Subject: welding robot with positioner for our frame cells

We supply welding cells to makers of farm machinery and steel racking, and we need our own six-axis arc welding robot with a two-axis tilt-and-turn table beside it. We expect to sell 250 sets a year. The works cost should stay near €40,000 a set, without control cabinet and welding source.

The work is tacked frames up to 1,000 by 400 mm. Frame and fixture weigh up to 500 kg, with the centre of mass up to 150 mm above the table's face and up to 50 mm off its turning axis. Operators want the level table 750 to 950 mm above the floor, and full load may lower it by 0.6 mm at most. Our clamps have 16 mm posts.

The robot carries 6 kg, centred 150 mm ahead of an ISO 9409-1-40-4-M6 flange. Its wrist centre must get at least 1.5 m out from the first axis and repeat within 0.1 mm, and the three large axes must reach 140°/s. The arm must also fit stands already in the field, which have four M16 threads on a 320 mm square.

Welding is MAG with 1.2 mm wire at up to 400 A. The torch cable must not drag over the work. Expect spatter and grinding dust; we ask for IP54. Our cabinet supplies three-phase 200 V and drives for 9.2 kW of motors in all.

The set stands on a 200 mm concrete slab and may weigh 1,300 kg at most.

Our own steelwork and machine shop will build it, with castings from a local foundry. There is no budget for dies or special tools, and the boring head stops at 100 mm.

## Design

**What the loads ask for**

Two load cases rule the design. The first is the arm stretched out level with 6 kg on its flange. The second is 500 kg on a table that has to tilt. Everything else is stiffness, cables and 400 A that must stay out of the bearings.

**The table hangs below its tilt axis**

A plain tilting table with its plate 250 mm above the tilt axis puts the load's centre up to 400 mm from that axis: 4,905 N × 0.40 m = 1,960 N m. Two posts with the table between them would avoid an overhang, but the second post would stand between robot and work. I choose an L-shaped arm on one pedestal. Its plate lies 105 mm below the tilt axis, so the load's centre stays close to it.

The worst torque then comes with the load's centre at the plate's face. The load gives 4,905 × 0.105 = 515 N m. Arm, table drive and table, about 320 kg hanging some 0.15 m low, give 470 more. With the load 50 mm off centre the total is √(985² + 245²) = 1,015 N m. A 9.5 N m motor through 4:1 gears and a 36.75:1 reducer gives 9.5 × 147 = 1,397 N m before losses. I rate the axis at 1,170 N m, just under the reducer's 1,180.

The price of the L is overhang. About the tilt bearing I get 4,400 N m from the load, 850 from the table and 1,350 from the arm with its drive, 6,600 N m in all. I don't want that in a gear reducer, so a crossed roller ring of 220 × 280 × 25 carries it alone, and the gear set comes without main bearings. The worst of the 36 M6 screws in the ring's clamp sees 4 × 6,600 / (36 × 0.298) = 2.5 kN, against about 15 kN of preload.

The L arm is a grey iron channel with 18 mm walls, open below for the cables. The 0.6 mm sag limit asks for a lip under each wall and two ribs at the root. I estimate 0.4 mm from the arm's bending under 500 kg.

With the load on, the positioner would tip over the front edge of its foot: about 2,600 N m against 1,600 from its own weight. Ballast for a safety factor of two would weigh nearly 500 kg and break the mass limit, so plinth and positioner are anchored to the slab.

**The arm stands on a riser**

The level plate is 845 mm up, and wrist and torch need about 450 mm above a seam. With its base on the floor, the shoulder would be 405 mm up. A seam 1,410 mm from the first axis would then take 1,575 of the 1,614 mm between shoulder and wrist centre. Plinth and riser lift the base to 785 mm, and the same seam takes about 1,300.

The riser is a 355.6 × 8 tube. At J2's peak of 2,500 N m it leans 0.04 mrad, or 0.07 mm at full reach. A 219 tube of the same wall would give 0.3 mm.

The links are 800 mm and 800 mm, with the elbow offset by 150 and the shoulder 110 ahead of J1. Reach is 110 + 800 + √(800² + 150²) = 1,724 mm.

**Torque, axis by axis**

| Axis | Need | Rated | Drive |
|---|---|---|---|
| J1 | acceleration only | 510 N m | 1.3 kW, 147:1 |
| J2 | about 650 N m | 970 | 2 kW, 121:1 |
| J3 | about 180 | 410 | 1.3 kW, 121:1 |
| J4 | about 17 | 40 | 200 W, about 90:1 |
| J5 | about 17 | 21 | 200 W, 80:1 |
| J6 | small | 21 | 200 W, 50:1 |
| P1 | 1,015 | 1,170 | 2 kW, 147:1 |
| P2 | 245 | 1,170 | 2 kW, 147:1 |

J5's need is 59 N × 0.262 m = 15.4 N m plus the wrist's own weight. J2's assumes 30 kg of lower arm, 23.5 of elbow and 15 of forearm. In iron the lower arm alone would add about 200 N m, so every casting beyond the shoulder is aluminium A356. Base, turret and the positioner's castings, hoods apart, are grey iron.

At 140°/s a 4,000 rpm motor allows no more than 171:1, and 121:1 would reach 198°/s, so a rating of 160°/s leaves room. Planetary gears with 3 arcminutes of play would let the wrist wander 1.5 mm at full reach. I therefore use cycloidal reducers on the large axes and strain wave reducers in the wrist.

The cost aim settles the drive family. J1, P1 and P2 share one layout: a centre gear round a cable tube, with the motor beside it. P2 needs far less than it gets, but this saves another set of gears and tubes.

**Made without dies**

At 250 sets a year, dies for the links would never pay, so the links, faceplate and hoods are sand cast. That asks for draft, 3 mm of machining stock and cores that can be held. Plinth, riser, mast and pedestal are S235 tube and plate, welded first and then faced where riser, arm and tilt head sit. The tilt hub, the shafts and the tool flange are turned. Centre gears and pinions are hobbed and case hardened.

The boring head reaches 100 mm, so larger reducer pilots get a finish pass of the mill. The tilt ring's 280 mm seat is milled in one holding with its reducer's pilot.

In the forearm both J5 seats are under 100 mm and bored in line. The bearing opposite the reducer sits in a carrier with 0.4 mm of play, tightened last, so the journal centres it and the two sides don't fight.

**Keeping cable and current out of trouble**

A torch cable slung outside the arm would drag over the frame. Mine hangs from a spring balancer on a mast, passes a guide on the lower arm, and runs through the hollow J4 in a 41 mm liner. Two hoses and two motor leads fill 38 % of it. The pack leaves the forearm about halfway and bows to the wrist.

In the base, the motor loom makes one free turn before it rises through J1. It is 945 mm long, so 165° twists it 175° a metre.

The table is insulated from its faceplate by laminate. Current returns through a copper shaft and a 54 mm brush at 400 / 22 = 18 A/cm². A laminate mount insulates the torch from the flange.

Motors, reducers, belts, bearings, balancer, torch and sockets are bought.

**Building and servicing**

Plinth, riser and mast are painted and set up first. Turret and J1 drive go on the base as a unit, then the lower arm, then the elbow with its own drive. Forearm and wrist are built and belted on a bench. Torch and hose pack follow, and the positioner goes up last, from pedestal to table. The J4 motor comes out through a rear hatch. Each cycloidal reducer has a grease nipple and an outlet.

**Check against the brief**

- Reach 1.5 m: met, 1,724 mm.
- 6 kg at 150 mm: torque met; J5 is closest, 17 of 21 N m.
- 140°/s: met, 160°/s on J1 to J3.
- Repeat within 0.1 mm: not shown. The 0.15 mm of play in J1's gears alone gives 0.15 / 100 / 36.75 × 1,724 = 0.07 mm. The play of all axes must be added up, then tested.
- 500 kg, off centre: torque met, 1,015 of 1,170 N m. The tilt ring's and P2 reducer's moment ratings are to be confirmed with their makers.
- Frame size: met, plate 1,160 × 480 mm with 16 mm holes.
- Table height: met, 845 mm.
- Sag 0.6 mm: to be tested; the 0.4 mm leaves out the give of tilt bearing, tilt head and pedestal. I must first work that out; above 0.2 mm, the L arm has to become stiffer.
- Flange: met, with threads, recess, pin hole and the outside of 50 mm. The back takes the reducer's 50 mm output and so needs 58 mm, which at the front would be 8 mm over the standard. The front 6 mm are therefore turned down to 50, and the rim behind them carries J6's zero mark.
- 320 mm foot pattern: met, four 18 mm holes for M16. The hose mast bolts to the plinth and still needs a place on field stands.
- 400 A: not shown. The return lead's 70 mm² carry 5.7 A/mm²; whether that will do depends on the duty cycle, which I have to ask the buyer. Heating to be tested.
- 200 V and 9.2 kW: met, 3 × 2 + 2 × 1.3 + 3 × 0.2 = 9.2 kW.
- 1,300 kg: met on an estimate of 1,115 kg.
- 200 mm slab: open until the M16 anchors' depth and pull are worked out for it.
- IP54: not met as drawn. The cable notches in the motor and collector hoods, P1's cable tube and the grommet in the elbow's hatch are open round the leads and hoses and need seals; after that, to be tested.
- Cable off the work: to be tested with a real pack.
- €40,000: not costed; quotes must settle it before release. Shared drives, sand castings and bought standard parts serve it.

The hose pack is the weak spot. With it fitted, J5 must stay above −15°, and the arm reaches poses on the other side by turning J4 through 180°. With the lower arm laid right back, the pack may bend to a radius of about 60 mm. The controller must bar that pose unless the hose's maker allows it. Near one end of J1 the controller must keep the lower arm upright, clear of mast and hoses.

design.py (build123d, millimetres) builds the pieces and their assembly, and ends with product, the parts list, where each made piece names the folder of its shop programs. Its other words: bodies: what moves as one, the first standing still; joins: how the copies of a body hold; joints: a tree, each at 0 in the pose drawn; couples: gears, screws, belts and cables; cables: drawn only; order: each copy with the way it comes from, and how far; show: about six seconds of the product at work; stands: false if it is held, hung or bolted down; mounted: what a wall, door or bench holds; carries: the load of its use; yearly: how many are made in a year; spec: the ratings, loads, sizes and flows of such a product; drives: what moves each axis; tools: tool points with their payload. Part 1 of 6:

FILE: design.py
"""Six-axis arc welding robot on a riser and plinth, with a two-axis L positioner."""

import functools
import math
from bisect import bisect
from collections import defaultdict, namedtuple
from itertools import accumulate

from build123d import *


# ---------------------------------------------------------------- axes and pose
DECK_TOP, RISER_TOP = 330, 785
SHOULDER_OUT, SHOULDER_UP = 110, 405  # J2 from J1 and from the foot
LOWER_ARM, ELBOW_OFFSET, FOREARM, WRIST = 800, 150, 800, 112
ARM_SIDE = 112  # outputs of J2 and J3 from the arm's middle plane
BASE_TURN, J1, J2, J3, J5 = -45, 30, 36, 18, 110
TILT_AXIS = (2020, -160, 950)
TABLE_OUT, TABLE_DROP = 820, 215  # seat of the table's reducer from the root of the L arm
P1, P2 = -60, -4

# ---------------------------------------------------------------- standard parts
PITCH = {3: 0.5, 4: 0.7, 5: 0.8, 6: 1, 8: 1.25, 10: 1.5, 12: 1.75, 16: 2, 25: 1.5}
CLEAR = {3: 3.4, 4: 4.5, 5: 5.5, 6: 6.6, 8: 9, 10: 11, 12: 13.5, 16: 18}
HEAD = {3: 5.5, 4: 7, 5: 8.5, 6: 10, 8: 13, 10: 16, 12: 18, 16: 24}  # ISO 4762
SINK = {3: 6.5, 4: 8, 5: 10, 6: 11, 8: 15, 10: 18, 12: 20, 16: 32}
WASHERS = {6: (6.4, 12, 1.6), 10: (10.5, 20, 2), 12: (13, 24, 2.5)}  # ISO 7089
FLAT_HEAD, HEAD_UNDER = 26.9, 0.3  # ISO 10642 M12, and how far it lies under the face
NIP = 0.15  # a clamped bearing ring stands so far out of its seat
LEAD_IN, PILOT_PLAY, BEARING_GRIP, SEAT_GRIP, DRILL_POINT = 0.8, 0.04, 0.01, 0.02, 140  # bearings: k5 journals, N7 seats
DRAFT, STOCK, HOLD_HOLE = 1.5, 3, 22
BLEND, SMALL_BLEND = 8, 3

# Servo motors: z = 0 is the flange's face, and the shaft points to +z
Motor = namedtuple("Motor", "name frame pilot pilot_h circle screw flange stator brake encoder encoder_d shaft shaft_l journal bearing grams")
MOTOR_FITTINGS = "with shaft seal, 24 V brake, thermal protector and absolute encoder"
BIG = Motor(f"AC servo motor 130 frame 200 V 2 kW 9.5 N m up to 4000 rpm {MOTOR_FITTINGS}", 130, 110, 5, 145, 8, 12, 125, 40, 30, 90, 22, 45, 25, 52, 9400)
MEDIUM = Motor(f"AC servo motor 100 frame 200 V 1.3 kW 4.1 N m up to 5000 rpm {MOTOR_FITTINGS}", 100, 95, 5, 115, 8, 12, 135, 40, 30, 76, 22, 45, 25, 52, 6000)
SMALL = Motor(f"AC servo motor 60 frame 200 V 200 W 0.64 N m up to 6000 rpm {MOTOR_FITTINGS}", 60, 50, 3, 70, 4, 7, 55, 24, 18, 42, 11, 28, 12, 28, 1100)
SHAFT_SHOULDER, KEY, KEY_PROUD, SHAFT_FLAT = 8, 6, 2.5, 0.5  # key to DIN 6885

# Reducers: z = 0 is the back of the case's flange, and the output faces +z
Reducer = namedtuple("Reducer", "name d body spigot flange nose face circle count screw out out_circle out_count out_screw bore recess ratio grams")
HOLLOW = Reducer("hollow cycloidal reducer 36.75:1, 1180 N m, flange 250", 250, 210, 16, 22, 52, 57, 233, 10, 10, 168, 130, 8, 12, 62, 3, 36.75, 19500)
TILT = HOLLOW._replace(name="hollow cycloidal gear set 36.75:1, 1180 N m, flange 250, without main bearings", grams=18000)  # P1 runs in its crossed roller ring alone
SHOULDER = Reducer("cycloidal reducer 121:1, 1000 N m, flange 208", 208, 168, 24, 20, 47, 52, 189, 12, 10, 132, 102, 8, 12, 23, 3, 121, 13900)
ELBOW = Reducer("cycloidal reducer 121:1, 412 N m, flange 159", 159, 126, 18, 16, 40, 45, 143, 8, 8, 98, 70, 6, 10, 23, 3, 121, 6300)
ROLL = Reducer("hollow strain wave reducer 50:1, 76 N m, flange 142, bore 46, with crossed roller bearing", 142, 110, 6, 12, 41, 44, 128, 8, 6, 92, 78, 8, 6, 55, 2, -50, 3100)
HAND = Reducer("hollow strain wave reducer 50:1, 21 N m, flange 80, with crossed roller bearing", 80, 62, 4, 8, 24, 27, 71, 8, 3, 50, 40, 8, 3, 25, 2, -50, 800)
DOWEL, DOWEL_L = 8, 16  # clocks each cycloidal output
DIAMOND_PLAY, DIAMOND_FLANK = 0.08, 30  # beside a close pilot or a round dowel, a pin's head is a diamond, which bears only across the line between the two
DIAMOND_PINS = {8: (16, 7.5), 12: (24, 11.5), 16: (32, 13.5)}  # by diameter: its length, and that of the round shank, which ends just under the joint's face

# The hollow drive of J1, P1 and P2, in its reducer's frame, with the motor toward +x
MODULE, PINION_TEETH, GEAR_TEETH, BACKLASH = 2.5, 20, 80, 0.15
GEAR_CENTRES = MODULE * (PINION_TEETH + GEAR_TEETH) / 2
GEAR_BACK, GEAR_WIDTH, GEAR_FLOOR, MOTOR_BACK = 44, 20, 50, 75
GEAR_BORE, GEAR_CIRCLE, GEAR_SCREWS = 78, 96, 6  # bore for a 6812 bearing
PINION_ROOM, PINION_HUB, PINION_WIDTH, PINION_RECESS = 60, 36, 24, 30
TUBE_D, TUBE_BORE, TUBE_SEAT, TUBE_COLLAR, TUBE_CORE, CABLE_WAY = 60, 52, 62, 66, 54, 64
TUBE_SEAL = (TUBE_D, 75, 8)  # DIN 3760, keeps the grease out of the cable way
POWER, SIGNAL, HARNESS = 10, 6, 18  # cables, and where each lies in the tube of J1
IN_TUBE = {"J1 power": (-9, -7.5, POWER), "J1 signal": (-12.5, 1, SIGNAL), "J2 power": (1, 10.5, POWER), "J2 signal": (-7.5, 6.5, SIGNAL), "harness": (5.5, -4, HARNESS)}
# The loom is clamped in the base and on the turret. Between the two it makes one free turn round the base and rises through J1:
# 945 long and laid untwisted at mid range, it twists 175 degrees a metre at either end of J1
LOOM_INSERT, LOOM_CLAMP, LOOM_CLAMP_AT, LOOM_SCREWS, LOOM_SCREW_SEAT = (38, 24), (30, 62, 44), (106, 225), 48, 34  # clamp in the base: its sizes; radius and angle
LOOM_SEAL_DOWN, LOOM_SEAL_RING, LOOM_SEAL_BOLTS = 4, (36, 50, 3), 43  # on the turret an expanding seal grips leads and tube: its depth in the tube, its two pressure rings, the circle of their bolts
LOOM_SEAL_SWELL = 1.8  # what its bolts would swell it by if the tube were not there: 12 % of its wall
LOOM_UPRIGHT = 146  # from here up it is straight; its stations from there down: radius, angle, height, heading, climb
LOOM_TURN = [(24, 226, 62, 23, 47), (75, 186, 27, 327, 14), (115, 157, 21, 277, -2), (136, 125, 28, 218, -7), (135, 41, 28, 130, -2), (136, 341, 38, 70, -5), (133, 280, 53, 1, -6)]
# Grease goes in at a nipple on the motor's side, beside a vent plug, passes bearings, discs and pins, and leaves by an outlet in the output's face
GREASE_AT, J1_GREASE, GREASE_SINK, OUTLET_M, OUTLET_WAY = [(42, 88), (42, -88)], [(42, -88), (-42, 88)], 6, 8, 6

# Belts, HTD 5M, 9 wide
BELT_PITCH, BELT_WIDTH, BELT_BACK, SMALL_PULLEY, BIG_PULLEY, ROLL_PULLEY, PULLEY_WIDTH = 5, 9, 1.7, 25, 40, 44, 14
J4_CENTRES, J5_CENTRES, J6_CENTRES = 61.9, 226, 300  # belts of 300, 615 and 725
SMALL_KEYS, SMALL_KEY_L = {10: (3, 1.2), 11: (4, 1.5), 25: (3, 1.2), 55: (4, 1.5)}, 10  # DIN 6885, by shaft: width, and how far it stands out; the hollow shafts take light ones
MOTOR_PLATE, PLATE_EARS = 6, 42
STANDOFFS, STANDOFF_H = [(side * PLATE_EARS, y) for side in (-1, 1) for y in (-26, -10)], 25
BEVEL_MODULE, BEVEL_TEETH, BEVEL_FACE = 1.5, 30, 9

# ---------------------------------------------------------------- the arm's castings
BASE_SIDE, BASE_BOLTS, BASE_FOOT, BASE_RIM = 370, 320, 20, 138
BASE_DRUM_R, BASE_NECK_R, BASE_DRUM_H, BASE_SKIRT = 176, 154, 92, (142, 80, 34, 12)  # skirt: half width, height, corner, slope
BASE_PINS = [(170, 132), (170, -132)]
BOX_BACK, BOX_WIDTH, BOX_WINDOW, BOX_MIDDLE = 270, 250, (196, 64), 55
J1_SEAT, TURRET_R, SHOULDER_R = 160, 183, 112
TURRET_DISC, TURRET_DOME, MOTOR_PAD, COLUMN_HALF = 32, (310, 270), (-192, -66, 102), 46  # dome: foot, top; pad: back, front, half width
# Outlines: corners (x, z, radius), counter-clockwise
COLUMN = [(48, J1_SEAT + 20, 14), (176, J1_SEAT + 20, 14), (216, 290, 120), (214, SHOULDER_UP, 14), (30, SHOULDER_UP, 14), (52, 290, 90)]
# Hard stops of J1 to J3: a dowelled steel block with a buffer on each flank meets a cast lug squarely, just beyond the range
J1_RANGE, J2_RANGE, J3_RANGE, OVERRUN, J1_STOP_R, J2_STOP_R = (-165, 165), (-80, 135), (-155, 81), 2, 168, 138
J3_STOP_R, J3_STOP_TURN = 94, 50  # the block of J3 stands on the elbow, so far up from the forearm's line, and its lugs on the lower arm
STOP_THICK, STOP_FOOT, STOP_NOSE, STOP_SINK, STOP_SCREWS, STOP_PINS = 25, (96, 19), (28, 48), 10.5, [(0, -34), (0, 34)], [(0, -12), (0, 12)]  # foot and nose: wide, high
BUFFER_D, BUFFER_H, BUFFER_M, BUFFER_STUD, BUFFER_AT = 25, 10, 6, 10, 35
STOP_REACH = STOP_NOSE[0] / 2 + BUFFER_H
HOOD, HOOD_H, HOOD_EARS, COVER_WALL, COVER_RIM, HOOD_SWELL = (128, 160), 300, (36, 90), 4, 6, 3

# Rows: x along the link, the two edges in the arm's plane, the two across it, fullness, parting
LOWER_PARTING, LOWER_WALL, LOWER_OUTER, HUB_WALL = 52, 10, 104, 22
LOWER_ROWS = [(*row, LOWER_PARTING) for row in [
    (-112, -112, 112, 4, 100, 4), (4, -112, 112, 4, 100, 4), (120, -92, 95, 6, 100, 4), (250, -76, 82, 8, 99, 3.5), (400, -63, 78, 10, 98, 3.5),
    (560, -55, 76, 10, 98, 3.5), (680, -66, 81, 8, 99, 3.5), (796, -92, 92, 4, 100, 4), (892, -92, 92, 4, 100, 4)]]
LOWER_ENDS = dict(start=(112, "z"), end=(92, "z"))
SHOULDER_CAP, ELBOW_CAP = (168, 152, 134), (134, 118, 100)  # outside, screw circle, spigot
HARNESS_LINE, HARNESS_CLAMPS, CLAMP_SCREWS = 12, (135, 655), 26
SADDLE_AT, SADDLE_SCREWS, SADDLE_H = 415, (110, 92), 34
ARM_EYE = (228, -88)

ELBOW_R, ELBOW_FRONT, ROLL_R, ROLL_CIRCLE, ROLL_PILOT, ROLL_PLATE = 92, 190, 107, 196, 172, 14
ELBOW_WALL, GLAND_OUT, HOSE_HOLE = 8, 138, 40
HATCH_HALF, HATCH_LOW, HATCH_TOP, HATCH_RIM, HATCH_THICK = 46, -28, 102, 12, 3  # lets the J4 motor out
ELBOW_ROWS = [(44, -88, 115, -65, 65, 3.5, 0), (110, -102, 116, -86, 86, 2.7, 0), (150, -106, 112, -102, 102, 2.2, 0), (176, -106, 108, -105, 105, 2.05, 0)]

DRUM_BACK, DRUM_FRONT, DRUM_R = 207, 352, 91
FORK_ROOT, FORK_GAP, RECESS_FLOOR, SIDE_RIM, COVER_TOP, RIM_WIDTH = 632, 45, 55, 68, 89, 10
FORE_ROWS = [(300, -80, 22, -50, 50, 2.6, 0), (360, -86, 27, -58, 58, 3, 0), (440, -83, 45, -63, 63, 4, 0), (530, -77, 52, -64, 64, 5, 0),
             (680, -69, 56, -64, 64, 5, 0), (796, -59, 59, -64, 64, 5, 0), (859, -59, 59, -64, 64, 5, 0)]
SIDE_OUTLINE = [(470, 0, 50), (FOREARM, 0, 56)]
CABLE_EXIT, CABLE_RISE = (345, 46), 33
HYBRID, TORCH_LEAD, HOSE_PACK, EXIT_COLLAR = 6.5, 7, [(22, -4), (8, 11.5)], 20  # the leads of the wrist motors, and the torch's 12 control cores; torch and gas hose, each with its place in the pack

WRIST_R, WRIST_HALF, WRIST_BACK, BEVEL_ROOM, TRUNNION_SEAT, TRUNNION_CIRCLE = 44, 42, 48, 50, 37, 58
FORK_BEARING = (40, 68, 9)  # 16008-2RS
# It floats in a flanged carrier, which floats in the fork until its screws are tightened: the journal centres it. Two jacking screws draw carrier and bearing off, and free the trunnion's screws
CARRIER_D, CARRIER_PLAY, CARRIER_FLANGE, CARRIER_CIRCLE, CARRIER_LIP = 74, 0.4, (89, 4), 81, 2.5
HOSE_SADDLE = (30, 20)  # rounds the fork's root where the hose pack dips past it: its radius along the hose and across it
ROLL_LINER_FLANGE, LINER_RING, LINER_RING_GAP = 6, (105, 2), 1.6  # an O-ring presses the liner of J4 on its shoulder
WRIST_SEAL, WRIST_SEAL_AT = (17, 23, 3), -29  # closes the bevel gears' grease room round the liner of J6
FLANGE_THICK, FLANGE_D, FLANGE_CIRCLE, FLANGE_RECESS, FLANGE_DEEP = 10, 50, 40, 25, 6  # ISO 9409-1-40-4-M6
FLANGE_RIM = (58, 4)  # the wider rim behind it takes the reducer's output and the zero mark: its diameter, and how far forward it reaches

# ---------------------------------------------------------------- the positioner's castings
HEAD_FRONT, HEAD_BACK, HEAD_R, HEAD_TOP, HEAD_FOOT, HEAD_HALF, HEAD_GAP = 95, 125, 160, 185, 350, 135, 10
HEAD_BOLTS, HEAD_PINS, LID, LID_SCREWS, CROWN_HALF = (150, 200), [(0, 110), (0, -110)], (200, 200, 10), (160, 116), 74
TILT_BEARING, TILT_BEARING_AT, CLAMP_RING, RING_SINK = (220, 280, 25), 62, (316, 298, 266, 14.5), 7  # RB 22025; ring: outside, screw circle, bore, thickness
HEAD_COVER_TOP, HEAD_COVER_LOW, HEAD_COVER_HALF, HEAD_COVER_H, HEAD_COVER_CUT = 140, 110, 120, 230, 75
L_END, L_HALF, L_TOP, L_LOW, L_ROOT, L_WALL, L_FLANGE = 560, 160, -165, -305, 100, 18, 26
L_HUB_PLATE, L_CHEEK, L_LIP, L_RIB_AT = 40, 30, (42, 30), 91  # lip under each side wall: wide, high; the table sinks 0.4 under its 500 kg
L_OUTLINE = [(-L_END - 6, L_LOW, 22), (-150, L_LOW, 220), (0, -185, 45), (0, 108, 24), (-L_ROOT - 6, 108, 30), (-218, L_TOP, 70), (-L_END - 6, L_TOP, 22)]
L_BOLTS = [(y, z) for y in (-105, -35, 35, 105) for z in (-218, -268)]
L_DOWELS = [(-70, -243), (70, -243)]
ROOT_COVER = (196, 178, 156)  # outside, screw circle, opening
TABLE_COVER, TABLE_COVER_H, COLLECTOR, COLLECTOR_H, COLLECTOR_AT = (152, 200), 205, (126, 130), 95, -26
FACEPLATE_D, FACEPLATE_H, FACEPLATE_CIRCLE, INSULATION = 400, 35, 350, 3
TABLE, TABLE_CORNER, TABLE_HOLE = (1160, 480, 15), 55, 16

# ---------------------------------------------------------------- welded steel
DECK_X, DECK_HALF, DECK_THICK = (-560, 430), 260, 25
BEAM, BEAM_AT = (120, 200, 6), 195
SLEEPER, SLEEPER_L, SLEEPERS_AT, PAD = (120, 80, 5), 700, (-420, -50, 330), (170, 150, 25)
RISER_D, RISER_WALL, RISER_FLANGE, RISER_FOOT, RISER_CIRCLE, RISER_THICK = 355.6, 8, 500, 480, 424, 23
WELD_STOCK = 2  # milled off each mounting face after welding
MAST, MAST_AT, MAST_TOP, MAST_FOOT = (80, 80, 4), (-470, 170), 2620, (160, 160, 12)
BOOM, BOOM_TURN, BOOM_X, BOOM_UP, BRACE_LOW = (40, 40, 4), 60, (-345, 595), 2320, 1780
HANGER_AT, HANGER_L, HANGER_ANGLE = -305, 370, 48
MAST_LUGS_UP = (1490, 2540)
BALANCER_ALONG, BALANCER_OUT = 150, 36  # the eye that the spring balancer hangs in: along the hanger, and out from its face
ARCH_DROP, ARCH_TURN = 410, -15  # the top of the hose pack's arch: under that eye, and its heading
EYE_D, EYE_R, EYE_THICK = 12, 14, 6  # the eyes that the balancer's hooks go through: hole, outside radius, thickness
FOOT_X, FOOT_HALF, FOOT_THICK = (1550, 2450), 265, 25
PEDESTAL_X, PEDESTAL_HALF, PEDESTAL_WALL, PEDESTAL_CAP, GUSSET = (2008, 2355), 170, 12, 23, (1640, 340)
GUIDE_D, GUIDE_WALL, GUIDE_R, GUIDE_LEGS, GUIDE_AT = 48.3, 3.2, 75, (170, 180), (470, -22)
GUIDE_HEADING, GUIDE_BEND = -50, 85


# ================================================================ outlines and bodies
def circle_of(count, d, start=None):
    """Places evenly spaced on a circle; without a start they straddle the x axis."""
    start = 180 / count if start is None else start
    return [(d / 2 * math.cos(a), d / 2 * math.sin(a)) for a in (math.radians(start + 360 * k / count) for k in range(count))]


def corners_of(w, h, at=(0, 0)):
    return [(at[0] + i * w / 2, at[1] + j * h / 2) for i, j in ((1, 1), (-1, 1), (-1, -1), (1, -1))]


def oblong(x0, x1, y0, y1, r):
    """The corner circles of a rounded rectangle."""
    return [(x1 - r, y1 - r, r), (x0 + r, y1 - r, r), (x0 + r, y0 + r, r), (x1 - r, y0 + r, r)]


def grown(circles, by):
    return [(x, y, r + by) for x, y, r in circles]


def rounded_corners(corners):
    """The corner circles of a counter-clockwise polygon of (x, y, radius); a hollow corner's radius comes out negative."""
    circles = []
    for before, (x, y, r), after in zip(corners[-1:] + corners[:-1], corners, corners[1:] + corners[:1]):
        come, go = Vector(x - before[0], y - before[1]).normalized(), Vector(after[0] - x, after[1] - y).normalized()
        r = math.copysign(r, come.cross(go).Z)
        centre = Vector(x, y) + Vector(-come.Y - go.Y, come.X + go.X) * (r / (1 + come.dot(go)))
        circles.append((centre.X, centre.Y, r))
    return circles


def swung(corners, angle):
    """Corners (x, y, radius) turned about the origin."""
    return [(*tuple(Vector(x, y).rotate(Axis.Z, angle))[:2], r) for x, y, r in corners]


def tangents(circles):
    """The outward direction of the straight from each circle to the next."""
    return [math.atan2(b[1] - a[1], b[0] - a[0]) - math.acos((a[2] - b[2]) / math.dist(a[:2], b[:2])) for a, b in zip(circles, circles[1:] + circles[:1])]


def outline(circles):
    """The face inside a string laid counter-clockwise round circles (x, y, r)."""
    if len(circles) == 1:
        return Face(Wire.make_circle(circles[0][2], Plane((*circles[0][:2], 0))))
    touch = lambda c, a: (c[0] + c[2] * math.cos(a), c[1] + c[2] * math.sin(a))
    ways, edges = tangents(circles), []
    for k, c in enumerate(circles):
        come, go = ways[k - 1], ways[k]
        turn = (go - come) % math.tau - math.tau * (c[2] < 0)
        if c[2]:
            edges.append(Edge.make_three_point_arc(touch(c, come), touch(c, come + turn / 2), touch(c, go)))
        edges.append(Edge.make_line(touch(c, go), touch(circles[(k + 1) % len(circles)], go)))
    return Face(Wire(edges))


def prism(circles, z0, z1, on=Plane.XY):
    return Solid.extrude(on.offset(z0) * outline(circles), on.z_dir * (z1 - z0))


def rod(d, z0, z1, on=Plane.XY, at=(0, 0)):
    return prism([(*at, d / 2)], z0, z1, on)


def drafted(circles, up, down=0, edge=0, on=Plane.XY, draft=DRAFT):
    """An outline drawn up and down from the parting with draft, its far edges rounded."""
    with BuildPart() as part:
        for height in (h for h in (up, -down) if h):
            extrude(outline(circles), abs(height), dir=(0, 0, math.copysign(1, height)), taper=draft)
        if edge:
            fillet([e for e in part.edges() if abs((e @ 0).Z) > 0.01 and abs((e @ 0).Z - (e @ 0.5).Z) < 0.01], edge)
    return on * part.solid()


def turned(profile, on=Plane.XY):
    """A profile of (diameter, z) or (diameter, z, corner radius), counter-clockwise, revolved about z."""
    corners = [(p[0] / 2, p[1], p[2] if len(p) > 2 else 0) for p in profile]
    return on * Solid.revolve(Plane.XZ * outline(rounded_corners(corners)), 360, Axis.Z)


def lying(profile, on=Plane.XY):
    """A turned shape whose axis lies in a parting at y = 0, with draft on its ends."""
    r = max(p[0] for p in profile) / 2 + 10
    (x0, _, z0), (x1, _, z1) = (on.from_local_coords((0, 0, end(p[1] for p in profile))) for end in (min, max))
    wide, high = (r, 0) if abs(on.z_dir.Z) > 0.5 else (0, r)
    return turned(profile, on) & drafted(oblong(min(x0, x1) - wide, max(x0, x1) + wide, min(z0, z1) - high, max(z0, z1) + high, 6), r, r, on=SIDE_VIEW, draft=1.1)


def facing(origin, way, x_dir):
    return Plane(origin, x_dir=x_dir, z_dir=way)


def below(on, depth=0):
    """The plane at a depth under a face, looking the other way."""
    return facing(on.origin - on.z_dir * depth, -on.z_dir, on.x_dir)


def moved(on, x, y):
    return facing(on.from_local_coords((x, y)), on.z_dir, on.x_dir)


X, Y, Z = Vector(1, 0, 0), Vector(0, 1, 0), Vector(0, 0, 1)
SIDE_VIEW = Plane.XZ  # x along a link, y up, z toward -y
NEAR, FAR, ALONG_X = SIDE_VIEW, facing((0, 0, 0), Y, X), facing((0, 0, 0), X, Y)


def section(x, y0, y1, z0, z1, n, mid, slope):
    """The outline across X at x: y0 to y1 wide at height mid, z0 to z1 high. n: 2 an ellipse, 6 nearly square. Both halves lean in from mid by slope, the draft."""
    y, half, edges = (y0 + y1) / 2, (y1 - y0) / 2, []
    for high in (z1 - mid, z0 - mid):
        lean = min(slope * abs(high), 0.6 * half)
        turns = [k * math.pi / 400 for k in range(401)]
        rise = [abs(math.sin(t)) ** (2 / n) if 0 < k < 400 else 0 for k, t in enumerate(turns)]
        fine = [Vector(x, y + (half - lean * r) * math.copysign(abs(math.cos(t)) ** (2 / n), math.cos(t)), mid + high * r) for t, r in zip(turns, rise)]
        run = [0, *accumulate((b - a).length for a, b in zip(fine, fine[1:]))]
        spots = [(bisect(run, s := run[-1] * k / 12) - 1, s) for k in range(1, 12)]
        points = [fine[0], *(fine[i] + (fine[i + 1] - fine[i]) * ((s - run[i]) / (run[i + 1] - run[i])) for i, s in spots), fine[-1]]
        ways = [Vector(0, -lean, way * high).normalized() * (run[-1] / 12) for way in (1, -1)]
        edges.append(Edge.make_spline(points, ways, parameters=list(range(13)), scale=False))
    return Wire(edges)


def closed_end(row, depth, how):
    """Rows that close an end over depth: a barrel about "z", or "flat" with an edge of that radius."""
    x, y0, y1, z0, z1, n, mid = row
    y, out = (y0 + y1) / 2, []
    for f in (0.12, 0.2, 0.3, 0.4, 0.5, 0.6, 0.7, 0.8, 0.87, 0.93, 0.97, 0.99, 1):
        fy, fz = {"z": (f, 1 - (1 - f) ** 4 * 1.3), "flat": (1, 1)}[how]
        edge = abs(depth) * (1 - f) * (how == "flat")
        out.append((x + depth * (1 - math.sqrt(1 - f * f)), y + (y0 - y) * fy + edge, y + (y1 - y) * fy - edge, mid + (z0 - mid) * fz + edge, mid + (z1 - mid) * fz - edge, n, mid))
    return out


def even(rows):
    """Rows at even steps, on curves that pass through the given ones and never overshoot them."""
    steps = [math.hypot(b[0] - a[0], max(abs(v - u) for u, v in zip(a[1:5], b[1:5]))) for a, b in zip(rows, rows[1:])]
    rates = [[(v - u) / h for u, v in zip(a, b)] for a, b, h in zip(rows, rows[1:], steps)]
    slopes = [rates[0], *([2 * p * q / (p + q) if p * q > 0 else 0 for p, q in zip(a, b)] for a, b in zip(rates, rates[1:])), rates[-1]]
    out, count = [], min(max(round(sum(steps) / 15), 20), 40)
    for i in range(count):
        s, k = i * sum(steps) / (count - 1), 0
        while k < len(steps) - 1 and s > steps[k]:
            s, k = s - steps[k], k + 1
        t, h = s / steps[k], steps[k]
        out.append([(1 + 2 * t) * (1 - t) ** 2 * a + t * (1 - t) ** 2 * h * p + t * t * (3 - 2 * t) * b + t * t * (t - 1) * h * q for a, b, p, q in zip(rows[k], rows[k + 1], slopes[k], slopes[k + 1])])
    return out


def lofted(rows, wall=0.0, start=None, end=None, at=Plane.XY):
    """A smooth, drafted solid along X through rows; with a wall, the room inside it."""
    if wall:
        slope = lambda k, i: (rows[min(k + 1, len(rows) - 1)][i] - rows[max(k - 1, 0)][i]) / (rows[min(k + 1, len(rows) - 1)][0] - rows[max(k - 1, 0)][0])
        rows = [(r[0], *(r[i] + wall * math.hypot(1, slope(k, i)) * (1 if i % 2 else -1) for i in range(1, 5)), *r[5:]) for k, r in enumerate(rows)]
    for way, how in ((1, start), (-1, end)):
        first, rest = (rows[0], rows[1:]) if way > 0 else (rows[-1], rows[-2::-1])
        first = (first[0] + way * wall, *first[1:])
        rows = ((closed_end(first, way * max(how[0] - wall, 1), how[1]) if how else [first]) + rest)[::way]
    rows = even(rows)
    near = [(rows[max(k - 1, 0)], rows[min(k + 1, len(rows) - 1)]) for k in range(len(rows))]
    steep = [min(math.hypot(1, max(abs(b[1] - a[1]), abs(b[2] - a[2])) / (b[0] - a[0])), 4) for a, b in near]
    return Solid.make_loft([at * section(*r, math.tan(math.radians(DRAFT)) * s) for r, s in zip(rows, steep)])


# ================================================================ machined features
# Each lies on a plane whose z points out of the metal.
Facing = namedtuple("Facing", "name on rim height band", defaults=(STOCK + 1, None))  # an open face; band: how far in from the rim there is metal
Pocket = namedtuple("Pocket", "name on rim depth band", defaults=(None,))  # milled down between walls
Track = namedtuple("Track", "name on d band")  # an open ring face, band wide inside the diameter d
Seat = namedtuple("Seat", "name on d depth band", defaults=(None,))  # an H7 bore with a lead-in; over 100 a finish pass of the mill, good to 0.02, takes the place of the boring head
Holes = namedtuple("Holes", "name on spots d depth flat", defaults=(False,))  # drilled; flat: a counterbore or spot face
Tapped = namedtuple("Tapped", "name on spots d depth")
Reamed = namedtuple("Reamed", "name on spots d depth")
Countersunk = namedtuple("Countersunk", "name on spots d depth mouth")  # 90 degrees
Keyseat = namedtuple("Keyseat", "name on rim depth")


def point_of(d):
    return d / 2 / math.tan(math.radians(DRILL_POINT / 2))


def pilot_of(cut):
    """Diameter and depth of the drilled hole under a tap or a reamer."""
    return (round(cut.d - PITCH[cut.d], 2), cut.depth + 2 * PITCH[cut.d]) if isinstance(cut, Tapped) else (round(cut.d - 0.2, 2), cut.depth + 1)


def cutters(cut):
    """The metal that a feature takes away."""
    if isinstance(cut, Facing):
        return [prism(cut.rim, 0, cut.height, cut.on)]
    if isinstance(cut, Track):
        return [turned([(cut.d - 2 * cut.band, 0), (cut.d, 0), (cut.d, STOCK), (cut.d - 2 * cut.band, STOCK)], cut.on)]
    if isinstance(cut, (Pocket, Keyseat)):
        return [prism(cut.rim, -cut.depth, STOCK + 1, cut.on)]
    if isinstance(cut, Seat):
        mouth = cut.d + 2 * LEAD_IN
        return [turned([(0, -cut.depth), (cut.d, -cut.depth), (cut.d, -LEAD_IN), (mouth + 1, 0.5), (0, 0.5)], cut.on)]
    if isinstance(cut, Holes):
        tool = turned([(0, -cut.depth - point_of(cut.d) * (not cut.flat)), (cut.d, -cut.depth), (cut.d, STOCK + 1), (0, STOCK + 1)])
    elif isinstance(cut, Countersunk):
        tool = turned([(0, -cut.depth), (cut.d, -cut.depth), (cut.d, (cut.d - cut.mouth) / 2), (cut.mouth + 2, 1), (0, 1)])
    else:
        core, drilled = pilot_of(cut)
        tool = turned([(0, -drilled - point_of(core)), (core, -drilled), (core, -cut.depth), (cut.d, -cut.depth), (cut.d, 1), (0, 1)])
    return [tool.moved(cut.on.location * Pos(*spot)) for spot in cut.spots]


def machine(cuts):
    for cut in cuts:
        add(cutters(cut), mode=Mode.SUBTRACT)


def screw_holes(name, on, spots, m, through, sunk=0):
    """Clearance holes, counterbored if the heads are sunk."""
    return [Holes(f"{name} counterbores", on, spots, SINK[m], sunk, True)] * bool(sunk) + [Holes(f"{name} holes", on, spots, CLEAR[m], through + 1)]


def case_seat(name, on, r, band):
    """Pilot and threads for a reducer's case."""
    return [Seat(f"{name} reducer pilot", on, r.body, r.spigot + 3, band), Tapped(f"{name} reducer threads", on, circle_of(r.count, r.circle), r.screw, 1.5 * r.screw + 4)]


def output_seat(name, on, r, through):
    """Recess, dowel hole and screw holes for a reducer's output; on: the output's face."""
    return [Seat(f"{name} output recess", on.offset(r.recess), r.out, r.recess), *screw_holes(f"{name} output", on, circle_of(r.out_count, r.out_circle), r.out_screw, through),
            Reamed(f"{name} dowel hole", on, [(r.out_circle / 2, 0)], DOWEL, DOWEL_L / 2 + 1)]


def outlet_of(r, side=1):
    """Where spent grease leaves a cycloidal reducer's output, between two of its screws; side -1: as the link's seat sees it."""
    x, y = circle_of(r.out_count, r.out_circle, 0)[2]
    return x, side * y


def seal_seat(on, band):
    return Seat("Tube seal seat", on, TUBE_SEAL[1], TUBE_SEAL[2], band)


def stop_seat(on, reamed=12):
    return [Tapped("Stop threads", on, STOP_SCREWS, 10, 19), Reamed("Stop dowel holes", on, STOP_PINS, 12, reamed)]


def stop_pad(r):
    """The cast pad under a stop block that stands r out along x."""
    return oblong(r - 16, r + 16, -52, 52, 6)


def keyseat(shaft, z):
    """On -x of a small shaft along z, opposite the flat for its set screw."""
    width, proud = SMALL_KEYS[shaft]
    return Keyseat("Keyseat", facing((-shaft / 2, 0, z), -X, Z), [(side * (SMALL_KEY_L - width) / 2, 0, width / 2) for side in (-1, 1)], width - proud)


def zero_mark(at, way, depth=3):
    """A drilled dot on each link of an axis. In line, the two give its zero within a turn of the motor, and the encoder gives the rest"""
    return Holes("Zero mark", Plane(at, z_dir=way), [(0, 0)], 3, depth, True)


def motor_seat(name, on, m, depth, band=None):
    return [Seat(f"{name} motor pilot", on, m.pilot, depth, band), Tapped(f"{name} motor threads", on, circle_of(4, m.circle), m.screw, 16)]


def gear_room(on, *lobes):
    """The cored room of a hollow drive's centre gear, with a boss for the cable tube; lobes thin the heavy places round it."""
    wide, mouth = HOLLOW.body + 4, HOLLOW.body - 2 * STOCK
    room = turned([(0, -MOTOR_BACK - 8), (TUBE_CORE, -MOTOR_BACK - 8), (TUBE_CORE, STOCK - GEAR_FLOOR), (TUBE_COLLAR + 4, STOCK - GEAR_FLOOR), (TUBE_COLLAR + 14, -GEAR_FLOOR - 1), (wide, -GEAR_FLOOR - 1, 4), (wide, -HOLLOW.spigot - 6),
                   (mouth, -HOLLOW.spigot - 1), (mouth, 2 * STOCK + 2), (0, 2 * STOCK + 2)], on)
    return room.fuse(*(drafted(lobe, 11, 11, 6, on.offset(-38)) for lobe in lobes))


def hollow_drive_seats(name, on, motor, behind=1, ports=GREASE_AT):
    back = moved(below(on, MOTOR_BACK), GEAR_CENTRES, 0)
    return [*case_seat(name, on, HOLLOW, STOCK), Pocket("Cable tube shoulder", on.offset(STOCK - GEAR_FLOOR), [(0, 0, TUBE_COLLAR / 2 + 8)], STOCK),
            Seat("Cable tube seat", on.offset(-GEAR_FLOOR), TUBE_SEAT, MOTOR_BACK - GEAR_FLOOR + behind, 6), *motor_seat(name, back, motor, motor.pilot_h + 2),
            Pocket("Pinion room", back.offset(-motor.pilot_h - 2), [(0, 0, PINION_ROOM / 2)], MOTOR_BACK - HOLLOW.spigot - motor.pilot_h - 3),
            Holes("Grease port seats", below(on, MOTOR_BACK), ports, 13, GREASE_SINK, True), Tapped("Grease ports", below(on, MOTOR_BACK - GREASE_SINK), ports, 6, MOTOR_BACK - GREASE_SINK - GEAR_FLOOR + 2)]


def cast(form, rooms, cuts):
    """A casting: its form less its cored rooms, then machined."""
    with BuildPart() as part:
        add(form)
        for room in rooms:
            add(room, mode=Mode.SUBTRACT)
        machine(cuts)
    return part.part


# ================================================================ base
J1_FACE = facing((0, 0, J1_SEAT), -Z, -X)
BASE_TOP = J1_SEAT - HOLLOW.face + HOLLOW.recess
BASE_OUTPUT = Plane.XY.offset(BASE_TOP - HOLLOW.recess)
BASE_INSIDE = below(BASE_OUTPUT, HUB_WALL)
BASE_REAR = facing((-BOX_BACK, 0, BOX_MIDDLE), -X, -Y)
BASE_FLANK = facing((0, BASE_SIDE / 2 + 5, 48), Y, -X)
PANEL, PANEL_SCREWS = (228, 92, 4), [(x, y) for x in (-105, 0, 105) for y in (-39, 39)]
BASE_EARTH = (-235, 90)
BASE_DRAIN, DRAIN_SINK, DRAIN_M = facing((0, -148, BASE_OUTPUT.origin.Z - HUB_WALL / 2), -Y, X), 26, 10  # the outlet of J1, drilled in through the roof
LOOM_SEAT = moved(facing(BASE_INSIDE.origin, -Z, X.rotate(Axis.Z, LOOM_CLAMP_AT[1] + 90)), 0, LOOM_CLAMP_AT[0])  # x along the loom
LOOM_SPOTS = [(0, side * LOOM_SCREWS / 2) for side in (-1, 1)]
J1_LUG_FLANK = swung([(J1_STOP_R - 26, STOP_REACH - 0.5, 3), (J1_STOP_R + 36, STOP_REACH - 0.5, 8)], J1_RANGE[1] + OVERRUN)
J1_LUG = rounded_corners(J1_LUG_FLANK + [(x, -y, r) for x, y, r in J1_LUG_FLANK[::-1]])
JUNCTION_BOX, JUNCTION_SCREWS, JUNCTION_PORTS, JUNCTION_WAY = (70, 120, 50), [(-22, -46), (22, -46)], [(-53, 24, 32), (-53, -24, 32)], 14


@functools.cache
def base_form():
    half, parting = BASE_SIDE / 2, Plane.XY.offset(-STOCK)
    side, high, corner, slope = BASE_SKIRT
    with BuildPart() as part:
        add(drafted([(0, 0, BASE_DRUM_R)], BASE_DRUM_H, edge=8, on=parting, draft=3))  # drum
        add(drafted(oblong(3 - half, half - 3, -side, side, corner), high, edge=6, on=parting, draft=slope))  # skirts between the bolts
        add(drafted(oblong(-side, side, 3 - half, half - 3, corner), high, edge=6, on=parting, draft=slope))
        add(drafted(oblong(-half, half, -half, half, 25), BASE_FOOT + STOCK + 2, edge=3, on=parting))  # foot
        add(drafted(oblong(-BOX_BACK - 5, -60, -BOX_WIDTH / 2, BOX_WIDTH / 2, 12), BASE_TOP + 2 * STOCK, edge=5, on=parting))  # connector box
        add(drafted(oblong(-40, 40, 120, BASE_FLANK.origin.Y + 4, 8), 72, edge=4, on=parting))  # pad of the junction box
        add(drafted([(0, 0, BASE_NECK_R)], BASE_RIM + 2 * STOCK, on=parting))  # neck round the reducer
        fillet(part.edges(Select.NEW), SMALL_BLEND)
        add(turned([(0, BASE_TOP + STOCK), (268, BASE_TOP + STOCK, 4), (272, BASE_RIM + 10), (0, BASE_RIM + 10)]), mode=Mode.SUBTRACT)
        add(drafted(J1_LUG, BASE_RIM - BASE_TOP, on=Plane.XY.offset(BASE_TOP)))  # lug of the J1 stop
        fillet([e for e in part.edges(Select.NEW) if e.center().Z < BASE_RIM - 1], SMALL_BLEND - 1)
    return part.part


@functools.cache
def base_rooms():  # cored
    roof, w, h = BASE_TOP - HOLLOW.recess - HUB_WALL - STOCK, *BOX_WINDOW
    with BuildPart() as part:
        add(turned([(0, -STOCK - 2), (290, -STOCK - 2), (290, 12, 3), (322, 14, 8), (312, roof, 14), (0, roof)]))
        add(drafted(oblong(-BOX_BACK + 13, -110, -113, 113, 10), 41, 41, 8, Plane.XY.offset(52)))
        add(prism(oblong(-w / 2, w / 2, -h / 2, h / 2, 12), -22, 8, BASE_REAR))
    return [part.part]


BASE_CUTS = [
    Facing("Foot", below(Plane.XY), oblong(-BOX_BACK - 8, BASE_SIDE / 2 + 3, -BASE_SIDE / 2 - 12, BASE_SIDE / 2 + 12, 10), band=155),
    Reamed("Pin holes", below(Plane.XY), BASE_PINS, 12, 13),
    Pocket("J1 screw seat", BASE_INSIDE.offset(STOCK), [(0, 0, 80)], STOCK),
    Pocket("Loom clamp seat", LOOM_SEAT.offset(STOCK), oblong(-21, 21, -35, 35, 10.5), STOCK),
    Tapped("Loom clamp threads", LOOM_SEAT, LOOM_SPOTS, 6, 14),
    Facing("Rim", Plane.XY.offset(BASE_RIM), [(0, 0, 156)], band=24),
    Pocket("J1 face", Plane.XY.offset(BASE_TOP + STOCK), [(0, 0, 112)], STOCK),
    *output_seat("J1", BASE_OUTPUT, HOLLOW, HUB_WALL),
    Pocket("Cable way", BASE_OUTPUT, [(0, 0, CABLE_WAY / 2)], HUB_WALL + 1),
    seal_seat(BASE_OUTPUT, 8),
    Holes("Grease outlet", BASE_OUTPUT, [outlet_of(HOLLOW, -1)], OUTLET_WAY, HUB_WALL / 2),
    Pocket("Drain plug seat", BASE_DRAIN.offset(DRAIN_SINK), [(0, 0, 11)], DRAIN_SINK),
    Holes("Drain", BASE_DRAIN, [(0, 0)], DRAIN_M - PITCH[DRAIN_M], -BASE_DRAIN.origin.Y - HOLLOW.out_circle / 2 + OUTLET_WAY / 2),
    Tapped("Drain thread", BASE_DRAIN, [(0, 0)], DRAIN_M, 15),
    zero_mark((0, 3 - BASE_NECK_R, BASE_RIM - 8), -Y),
    Holes("Earth spot face", Plane.XY.offset(BASE_TOP + STOCK), [BASE_EARTH], 18, STOCK, True),
    Tapped("Earth thread", Plane.XY.offset(BASE_TOP), [BASE_EARTH], 6, 16),
    *screw_holes("Foot", Plane.XY.offset(BASE_FOOT + 2), corners_of(BASE_BOLTS, BASE_BOLTS), 16, BASE_FOOT + 5, 2),
    Facing("Connector face", BASE_REAR, oblong(-132, 132, -62, 62, 5), 6, 38),
    Tapped("Connector plate threads", BASE_REAR, PANEL_SCREWS, 5, 10),
    Facing("Junction box pad", BASE_FLANK, oblong(-44, 44, -54, 28, 4), 5),
    Holes("Junction box lead way", BASE_FLANK, [(0, JUNCTION_WAY)], 12, 39),
    Tapped("Junction box threads", BASE_FLANK, [(x, 0) for x, _ in JUNCTION_SCREWS], 5, 11)]


def make_base():
    return cast(base_form(), base_rooms(), BASE_CUTS)


# ================================================================ turret
SHOULDER_HALF = ARM_SIDE - SHOULDER.face
J2_FACE = facing((SHOULDER_OUT, -SHOULDER_HALF, SHOULDER_UP), -Y, X)
J2_BACK = below(J2_FACE, 2 * SHOULDER_HALF)
J1_BACK = below(J1_FACE, MOTOR_BACK)
J1_STOP = moved(J1_FACE, -J1_STOP_R, 0)
J2_LUG, J2_LUG_ROOT = [(113, STOP_REACH - 2, 5), (154, STOP_REACH - 2, 5), (144, 62, 10), (96, 70, 5)], [(80, STOP_REACH - 5, 5), (156, STOP_REACH - 5, 7), (146, 65, 12), (64, 78, 5)]  # along the lower arm, and ahead of it
J2_GREASE, J3_GREASE = [(0, 80), (0, -80)], [(0, 63), (0, -63)]
LIFTING_EYE = (22, 508)
TURRET_HOLDS = [(50, 158), (50, -158)]  # hold the casting on the mill
COLUMN_POCKET = rounded_corners([(68, -283, 12), (140, -283, 12), (170, -241, 12), (64, -241, 12)])  # from the far side


def inline_room(on, r, motor, length, belly):
    """The cored grease room between a reducer and the motor in line with it."""
    mouth, neck = r.body - 2 * STOCK, motor.pilot - 2 * STOCK
    return turned([(0, -length - 8), (neck, -length - 8), (neck, 22 - length), (belly, 24 - length, 8), (belly, -r.spigot - 12, 8), (mouth, -r.spigot - 1), (mouth, 8), (0, 8)], on)


@functools.cache
def turret_form():
    top, disc, wide = J1_SEAT + MOTOR_BACK, J1_SEAT + TURRET_DISC, SHOULDER_HALF + STOCK
    with BuildPart() as part:
        add(lying([(0, J1_SEAT - 6), (2 * TURRET_R - 2, J1_SEAT - 6), (2 * TURRET_R, disc, 12), (0, disc)]))  # disc
        add(lying([(0, J1_SEAT + 10), (TURRET_DOME[0], J1_SEAT + 10), (TURRET_DOME[1], top - 2, 22), (0, top - 2)]))  # dome over the centre gear
        add(drafted(oblong(*MOTOR_PAD[:2], J1_SEAT + 6, top + 5, 12), MOTOR_PAD[2], MOTOR_PAD[2], 6, SIDE_VIEW))  # pad of the J1 motor
        add(drafted(rounded_corners(COLUMN), COLUMN_HALF, COLUMN_HALF, 12, SIDE_VIEW))
        add(drafted([(SHOULDER_OUT, SHOULDER_UP, SHOULDER_R)], wide, wide, 5, SIDE_VIEW))  # drum of J2
        fillet(part.edges(Select.NEW), BLEND)
        add(drafted([(*LIFTING_EYE, 24), (52, 470, 34)], 9, 9, 4, SIDE_VIEW))
        fillet(part.edges(Select.NEW), BLEND)
        for end, side in zip(J2_RANGE, (1, -1)):  # lugs of the J2 stop
            for corners, near, far in ((J2_LUG_ROOT, SHOULDER_HALF - 4, 30), (J2_LUG, ARM_SIDE - SHOULDER.recess - STOP_FOOT[1] - 3, 0)):
                lug = rounded_corners(swung([(x, side * y, r) for x, y, r in corners[::side]], 90 - end + side * OVERRUN))
                add(drafted(lug, near, far, 2, moved(SIDE_VIEW, SHOULDER_OUT, SHOULDER_UP)))
        add(drafted(COLUMN_POCKET, 0, COLUMN_HALF + 4, 6, FAR.offset(COLUMN_HALF + 6), 3), mode=Mode.SUBTRACT)
    return part.part


@functools.cache
def turret_rooms():  # cored
    return [gear_room(J1_FACE, oblong(60, 174, -84, 84, 24), oblong(-162, -60, -32, 32, 16)), inline_room(J2_FACE, SHOULDER, BIG, 2 * SHOULDER_HALF, 192)]


TURRET_CUTS = [
    Facing("J1 face", J1_FACE, [(0, 0, TURRET_R + 3)], 7, 88),
    Facing("J1 motor pad", J1_BACK, oblong(64, 196, -106, 106, 4), 6),
    *hollow_drive_seats("J1", J1_FACE, MEDIUM, ports=J1_GREASE),
    *stop_seat(J1_STOP),
    Holes("Clamping holes", J1_FACE, TURRET_HOLDS, 16, 34),
    Tapped("Hood threads", J1_BACK, corners_of(2 * HOOD_EARS[0], 2 * HOOD_EARS[1], (GEAR_CENTRES, 0)), 5, 11),
    Pocket("J2 face", J2_FACE.offset(STOCK), [(0, 0, SHOULDER_R)], STOCK, 34),
    *case_seat("J2", J2_FACE, SHOULDER, STOCK),
    zero_mark((SHOULDER_OUT + SHOULDER_R - 1, 8 - SHOULDER_HALF, SHOULDER_UP), X),
    Holes("Lifting eye", SIDE_VIEW.offset(9), [LIFTING_EYE], 22, 19),
    Facing("J2 motor face", J2_BACK, [(0, 0, SHOULDER_R + 3)], band=66),
    *motor_seat("J2", J2_BACK, BIG, 24, STOCK),
    Tapped("J2 grease ports", J2_BACK, J2_GREASE, 6, 26)]


def make_turret():
    return cast(turret_form(), turret_rooms(), TURRET_CUTS)


# ================================================================ lower arm: x along it, z outward from the reducers' outputs
LOWER_MIDDLE = Plane.XY.offset(LOWER_PARTING)
LOWER_FACE = Plane.XY.offset(LOWER_OUTER)
HUBS = [(0, SHOULDER, SHOULDER_CAP, "J2"), (LOWER_ARM, ELBOW, ELBOW_CAP, "J3")]
J2_STOP, STOP_PAD = moved(below(Plane.XY, SHOULDER.recess), J2_STOP_R, 0), stop_pad(J2_STOP_R)
J3_LUG = [(79, STOP_REACH - 1.5, 5), (109, STOP_REACH - 1.5, 5), (88, 66, 10), (52, 66, 5)]  # out along the block, and ahead of it
J3_LUG_H = ELBOW.face - STOP_FOOT[1] - 3  # beyond the output's face, clear of the block's foot
J3_LUGS = [rounded_corners(swung([(x, side * y, r) for x, y, r in J3_LUG[::side]], 90 - J3_STOP_TURN + end + side * OVERRUN)) for end, side in zip(J3_RANGE, (-1, 1))]
J3_LUG_TIPS = moved(below(Plane.XY, J3_LUG_H), LOWER_ARM, 0)
CLAMP_SPOTS = [(x, HARNESS_LINE + side * CLAMP_SCREWS / 2) for x in HARNESS_CLAMPS for side in (-1, 1)]
SADDLE_SPOTS = corners_of(*SADDLE_SCREWS, (SADDLE_AT, HARNESS_LINE - 4))
ARM_PADS = [*(oblong(x - 18, x + 18, HARNESS_LINE - 28, HARNESS_LINE + 28, 8) for x in HARNESS_CLAMPS), oblong(SADDLE_AT - 69, SADDLE_AT + 69, HARNESS_LINE - 60, HARNESS_LINE + 52, 12)]

@functools.cache
def lower_arm_form():
    outer, inner = LOWER_OUTER + STOCK - LOWER_PARTING, LOWER_PARTING + SHOULDER.recess + STOCK
    bosses = [*(([(x, 0, cap[0] / 2 + 5)], outer, 0) for x, _, cap, _ in HUBS), *(([(x, 0, reducer.body / 2 + 6)], 0, inner) for x, reducer, *_ in HUBS), (STOP_PAD, 0, inner)]
    with BuildPart() as part:
        add(lofted(LOWER_ROWS, **LOWER_ENDS))
        for boss in bosses:  # for caps, reducers and stop
            add(drafted(*boss, on=LOWER_MIDDLE))
            fillet(part.edges(Select.NEW), SMALL_BLEND)
        for lug in J3_LUGS:  # of the J3 stop
            add(drafted(lug, LOWER_PARTING + J3_LUG_H + STOCK, on=J3_LUG_TIPS.offset(-LOWER_PARTING - J3_LUG_H)))
            fillet(part.edges(Select.NEW), SMALL_BLEND)
        for pad in ARM_PADS:
            add(drafted(pad, outer, on=LOWER_MIDDLE))
        add(drafted([(*ARM_EYE, 15), (ARM_EYE[0], ARM_EYE[1] + 22, 24)], 7, 7, 3, LOWER_MIDDLE))
    return part.part


@functools.cache
def lower_arm_rooms():  # cored
    with BuildPart() as part:
        add(lofted([(*row[:4], row[4] - 4, *row[5:]) for row in LOWER_ROWS], LOWER_WALL, **LOWER_ENDS))
        for x, reducer, cap, _ in HUBS:
            add(turned([(0, 0), (cap[2] + 30, 0), (cap[2] + 8, HUB_WALL + STOCK, 3), (0, HUB_WALL + STOCK)], Plane((x, 0, 0))), mode=Mode.SUBTRACT)
            add(rod(cap[2] - 2 * STOCK, LOWER_PARTING, LOWER_OUTER + STOCK + 2, at=(x, 0)))
        add(drafted(STOP_PAD, HUB_WALL + STOCK, edge=2, draft=8), mode=Mode.SUBTRACT)  # backs the threads of the stop
    return [part.part]


def hub_cuts(x, reducer, cap, name):
    inner, outer = moved(below(Plane.XY), x, 0), moved(LOWER_FACE, x, 0)
    return [Facing(f"{name} face", inner.offset(reducer.recess), [(0, 0, reducer.body / 2 + 9)]), *output_seat(name, inner, reducer, HUB_WALL),
            Facing(f"{name} cap face", outer, [(0, 0, cap[0] / 2 + 8)], band=32), Seat(f"{name} cap seat", outer, cap[2], 24, STOCK),
            Pocket(f"{name} screw seat", Plane((x, 0, HUB_WALL + STOCK)), [(0, 0, reducer.out_circle / 2 + reducer.out_screw + 1.5)], STOCK), Tapped(f"{name} cap threads", outer, circle_of(6, cap[1]), 5, 10),
            Tapped(f"{name} grease outlet", Plane((x, 0, HUB_WALL)), [outlet_of(reducer)], OUTLET_M, HUB_WALL + 3)]


LOWER_ARM_CUTS = [
    *(cut for hub in HUBS for cut in hub_cuts(*hub)),
    Facing("Stop pad", below(Plane.XY, SHOULDER.recess), grown(STOP_PAD, 3)),
    *stop_seat(J2_STOP, 30),
    *(Facing("Lug tip", J3_LUG_TIPS, lug) for lug in J3_LUGS),
    zero_mark((0, LOWER_ROWS[1][1] + 2, 28), -Y), zero_mark((LOWER_ARM, LOWER_ROWS[-2][2] - 2, 28), Y),
    Holes("Eye", LOWER_MIDDLE.offset(7), [ARM_EYE], 12, 15),
    Holes("Clamping holes", LOWER_FACE, [(x, HARNESS_LINE) for x in (215, 590)], 14, LOWER_OUTER),  # under the harness; they hold the casting on the machine
    *(Facing("Clamp pad", LOWER_FACE, grown(pad, 2)) for pad in ARM_PADS),
    Tapped("Clamp threads", LOWER_FACE, CLAMP_SPOTS + SADDLE_SPOTS, 6, 14)]


def make_lower_arm():
    return cast(lower_arm_form(), lower_arm_rooms(), LOWER_ARM_CUTS)


# ================================================================ elbow housing: x along J4
ELBOW_HALF = ARM_SIDE - ELBOW.face
J3_FACE = facing((0, -ELBOW_HALF, -ELBOW_OFFSET), -Y, X)
J3_BACK = below(J3_FACE, 2 * ELBOW_HALF)
J3_STOP, J3_STOP_PAD = moved(facing(J3_FACE.origin, -Y, X.rotate(Axis.Y, -J3_STOP_TURN)), J3_STOP_R, 0), swung(stop_pad(J3_STOP_R), J3_STOP_TURN)
ELBOW_MOUTH = facing((ELBOW_FRONT, 0, 0), X, Y)
ELBOW_WEB = [(-10, -ELBOW_OFFSET + 8, 72), (158, -160, 28), (150, -60, 34), (50, -60, 30)]
HATCH_FACE = facing((ELBOW_ROWS[0][0], 0, 0), -X, -Y)
HATCH_RIM_LINE = oblong(-HATCH_HALF, HATCH_HALF, HATCH_LOW, HATCH_TOP, 12)
HATCH_SCREWS = corners_of(2 * HATCH_HALF - HATCH_RIM, HATCH_TOP - HATCH_LOW - 40, (0, (HATCH_TOP + HATCH_LOW) / 2))
WEB_HALF, HORN_HALF = 57, 14
ELBOW_HORN = [(-118, -56, 20), (-50, -130, 30), (50, -64, 30)]
# The plugs of J3 to J6 look at a window in the web's far side
PLUG_FACE, PLUG_WALL, BLOCK, BLOCK_SCREWS = moved(J3_BACK, GLAND_OUT, 0), facing((GLAND_OUT, -48, -ELBOW_OFFSET), Y, X), (32, 44, 56), [(-21, 0), (21, 0)]
PLUG_WINDOW = [(14, 8, 17), (-18, 13, 12), (-18, -34, 12), (19, -34, 12)]
PLUG_SCREWS = [(x + u * (r + 5.5), y + v * (r + 5.5)) for (x, y, r), (u, v) in zip(PLUG_WINDOW, circle_of(4, 2))]
PLUG_PAD = [(14, 8, 29), (-56, 25, 12), (-62, -10, 12), (-18, -34, 24), (19, -34, 24)]


@functools.cache
def elbow_form():
    wide = ELBOW_HALF + STOCK
    with BuildPart() as knuckle:
        add(drafted([(0, -ELBOW_OFFSET, ELBOW_R)], wide, wide, 5, SIDE_VIEW))  # drum of J3
        add(drafted(ELBOW_WEB, WEB_HALF, WEB_HALF, 12, SIDE_VIEW))
        add(drafted(ELBOW_HORN, HORN_HALF, HORN_HALF, 6, SIDE_VIEW))
        add(drafted([(GLAND_OUT, -ELBOW_OFFSET, 28)], wide, on=SIDE_VIEW))  # boss of the gland
        fillet(knuckle.edges(Select.NEW), SMALL_BLEND)
    with BuildPart() as part:
        add(lofted(ELBOW_ROWS, start=(22, "flat"), at=SIDE_VIEW))  # shell round the J4 motor
        add(drafted(oblong(ELBOW_ROWS[0][0] + 0.4, 300, -200, 200, 10), 120, 120, on=SIDE_VIEW), mode=Mode.INTERSECT)  # draft on its back
        add(drafted(oblong(ELBOW_ROWS[0][0] - STOCK, 70, HATCH_LOW - 8, HATCH_TOP + 1, 4), HATCH_HALF + 1, HATCH_HALF + 1, 2, SIDE_VIEW))  # pad of the hatch
        add(lying([(0, 150), (190, 150), (2 * ROLL_R + 4, 168, 20), (2 * ROLL_R + 4, ELBOW_FRONT + 5), (0, ELBOW_FRONT + 5)], ALONG_X))  # mouth
        add(knuckle.part)
        add(drafted(PLUG_PAD, 30, on=PLUG_FACE.offset(STOCK - 30)))
        add(drafted(J3_STOP_PAD, wide, on=J3_FACE.offset(-ELBOW_HALF)))  # pad of the J3 stop
    return part.part


@functools.cache
def elbow_rooms():  # cored
    with BuildPart() as part:
        add(lofted(ELBOW_ROWS, ELBOW_WALL, start=(22, "flat"), at=SIDE_VIEW))
        add(drafted(rounded_corners([(102, -186, 20), (174, -180, 18), (172, -50, 14), (66, -50, 14), (102, -100, 40)]), 48, 48, 8, SIDE_VIEW))
        add(rod(ROLL_PILOT - 2 * STOCK, 160, ELBOW_FRONT + 8, ALONG_X))
        add(prism(PLUG_WINDOW, -30, STOCK + 2, PLUG_FACE))
        add(prism(oblong(-37, 37, 30, 98, 6), 146, ELBOW_FRONT + 8, ALONG_X))
        add(prism(oblong(HATCH_RIM - HATCH_HALF, HATCH_HALF - HATCH_RIM, HATCH_LOW + 6, HATCH_TOP - 7, 6), -24, 1, HATCH_FACE))
        add(prism(oblong(-HATCH_HALF - 4, HATCH_HALF + 4, HATCH_LOW - 1, HATCH_TOP + 4, 1), 0, STOCK + 2, HATCH_FACE))  # the core leaves the pad flat
    return [part.part, inline_room(J3_FACE, ELBOW, MEDIUM, 2 * ELBOW_HALF, 162)]


ELBOW_CUTS = [
    Facing("J3 face", J3_FACE, [(0, 0, ELBOW_R + 1)], band=36),
    *case_seat("J3", J3_FACE, ELBOW, STOCK),
    Facing("Stop pad", J3_FACE, grown(J3_STOP_PAD, 1)),
    *stop_seat(J3_STOP),
    Facing("J3 motor face", J3_BACK, [(0, 0, ELBOW_R + 1)], band=52),
    *motor_seat("J3", J3_BACK, MEDIUM, 24, STOCK),
    Tapped("J3 grease ports", J3_BACK, J3_GREASE, 6, 26),
    Facing("Gland face", J3_FACE, [(GLAND_OUT, 0, 29)]),
    Tapped("Gland thread", J3_FACE, [(GLAND_OUT, 0)], 25, 23),
    Facing("Plug cover face", PLUG_FACE, PLUG_PAD),
    Tapped("Plug cover threads", PLUG_FACE, PLUG_SCREWS, 4, 10),
    Tapped("Plug block threads", PLUG_WALL, BLOCK_SCREWS, 4, 10),
    Holes("Key holes for the belt's tension", HATCH_FACE, [(x, y + J4_CENTRES) for x, y in STANDOFFS], 6, 24),
    zero_mark((1 - ELBOW_R, 8 - ELBOW_HALF, -ELBOW_OFFSET), -X),
    Facing("J4 face", ELBOW_MOUTH, [(0, 0, ROLL_R + 5)], 6, 32),
    Seat("J4 plate pilot", ELBOW_MOUTH, ROLL_PILOT, 6, STOCK),
    Tapped("J4 plate threads", ELBOW_MOUTH, circle_of(6, ROLL_CIRCLE, 0), 6, 13),
    Tapped("Hatch threads", HATCH_FACE, HATCH_SCREWS, 4, 11)]


def make_elbow_housing():
    return cast(elbow_form(), elbow_rooms(), ELBOW_CUTS)


# ================================================================ forearm
J4_OUTPUT = ELBOW_FRONT + ROLL_PLATE - ROLL.recess
J4_FACE = facing((J4_OUTPUT + ROLL.face, 0, 0), -X, Y)
WRIST_MOTORS = [(FAR, FOREARM - J5_CENTRES, "J5"), (NEAR, FOREARM - J6_CENTRES, "J6")]
EXIT_WAY = facing((CABLE_EXIT[0], 0, CABLE_EXIT[1]), Vector(1, 0, math.tan(math.radians(CABLE_RISE))), Y)
PLATE_SCREWS = corners_of(2 * PLATE_EARS, 44)


def side_screws():
    (x0, _, r0), (x1, _, r1) = grown(SIDE_OUTLINE, -RIM_WIDTH / 2)
    return [(x0 - r0, 0), (x1 + r1, 0), *((x0 + (x1 - x0) * k / 3, side * (r0 + (r1 - r0) * k / 3)) for k in range(4) for side in (-1, 1))]


@functools.cache
def forearm_form():
    with BuildPart() as part:
        add(lofted(FORE_ROWS, end=(59, "z"), at=SIDE_VIEW))
        add(lying([(0, DRUM_BACK - 5), (2 * DRUM_R, DRUM_BACK - 5), (2 * DRUM_R, 262, 200), (2 * DRUM_R - 12, DRUM_FRONT, 24), (0, DRUM_FRONT)], ALONG_X))  # drum round the J4 reducer
        fillet(part.edges(Select.NEW), BLEND)
        add(drafted(grown(SIDE_OUTLINE, 1.5), SIDE_RIM + STOCK, SIDE_RIM + STOCK, on=SIDE_VIEW))  # rims of the belt rooms
        add(turned([(0, -6), (HOSE_HOLE + 46, -6), (HOSE_HOLE + 14, EXIT_COLLAR, 5), (0, EXIT_COLLAR)], EXIT_WAY))  # collar where the hoses come out
        for side in (NEAR, FAR):
            add(drafted(grown(SIDE_OUTLINE, -RIM_WIDTH), 0, SIDE_RIM + 2 * STOCK - RECESS_FLOOR - 2, 2, side.offset(SIDE_RIM + 2 * STOCK)), mode=Mode.SUBTRACT)
    return part.part
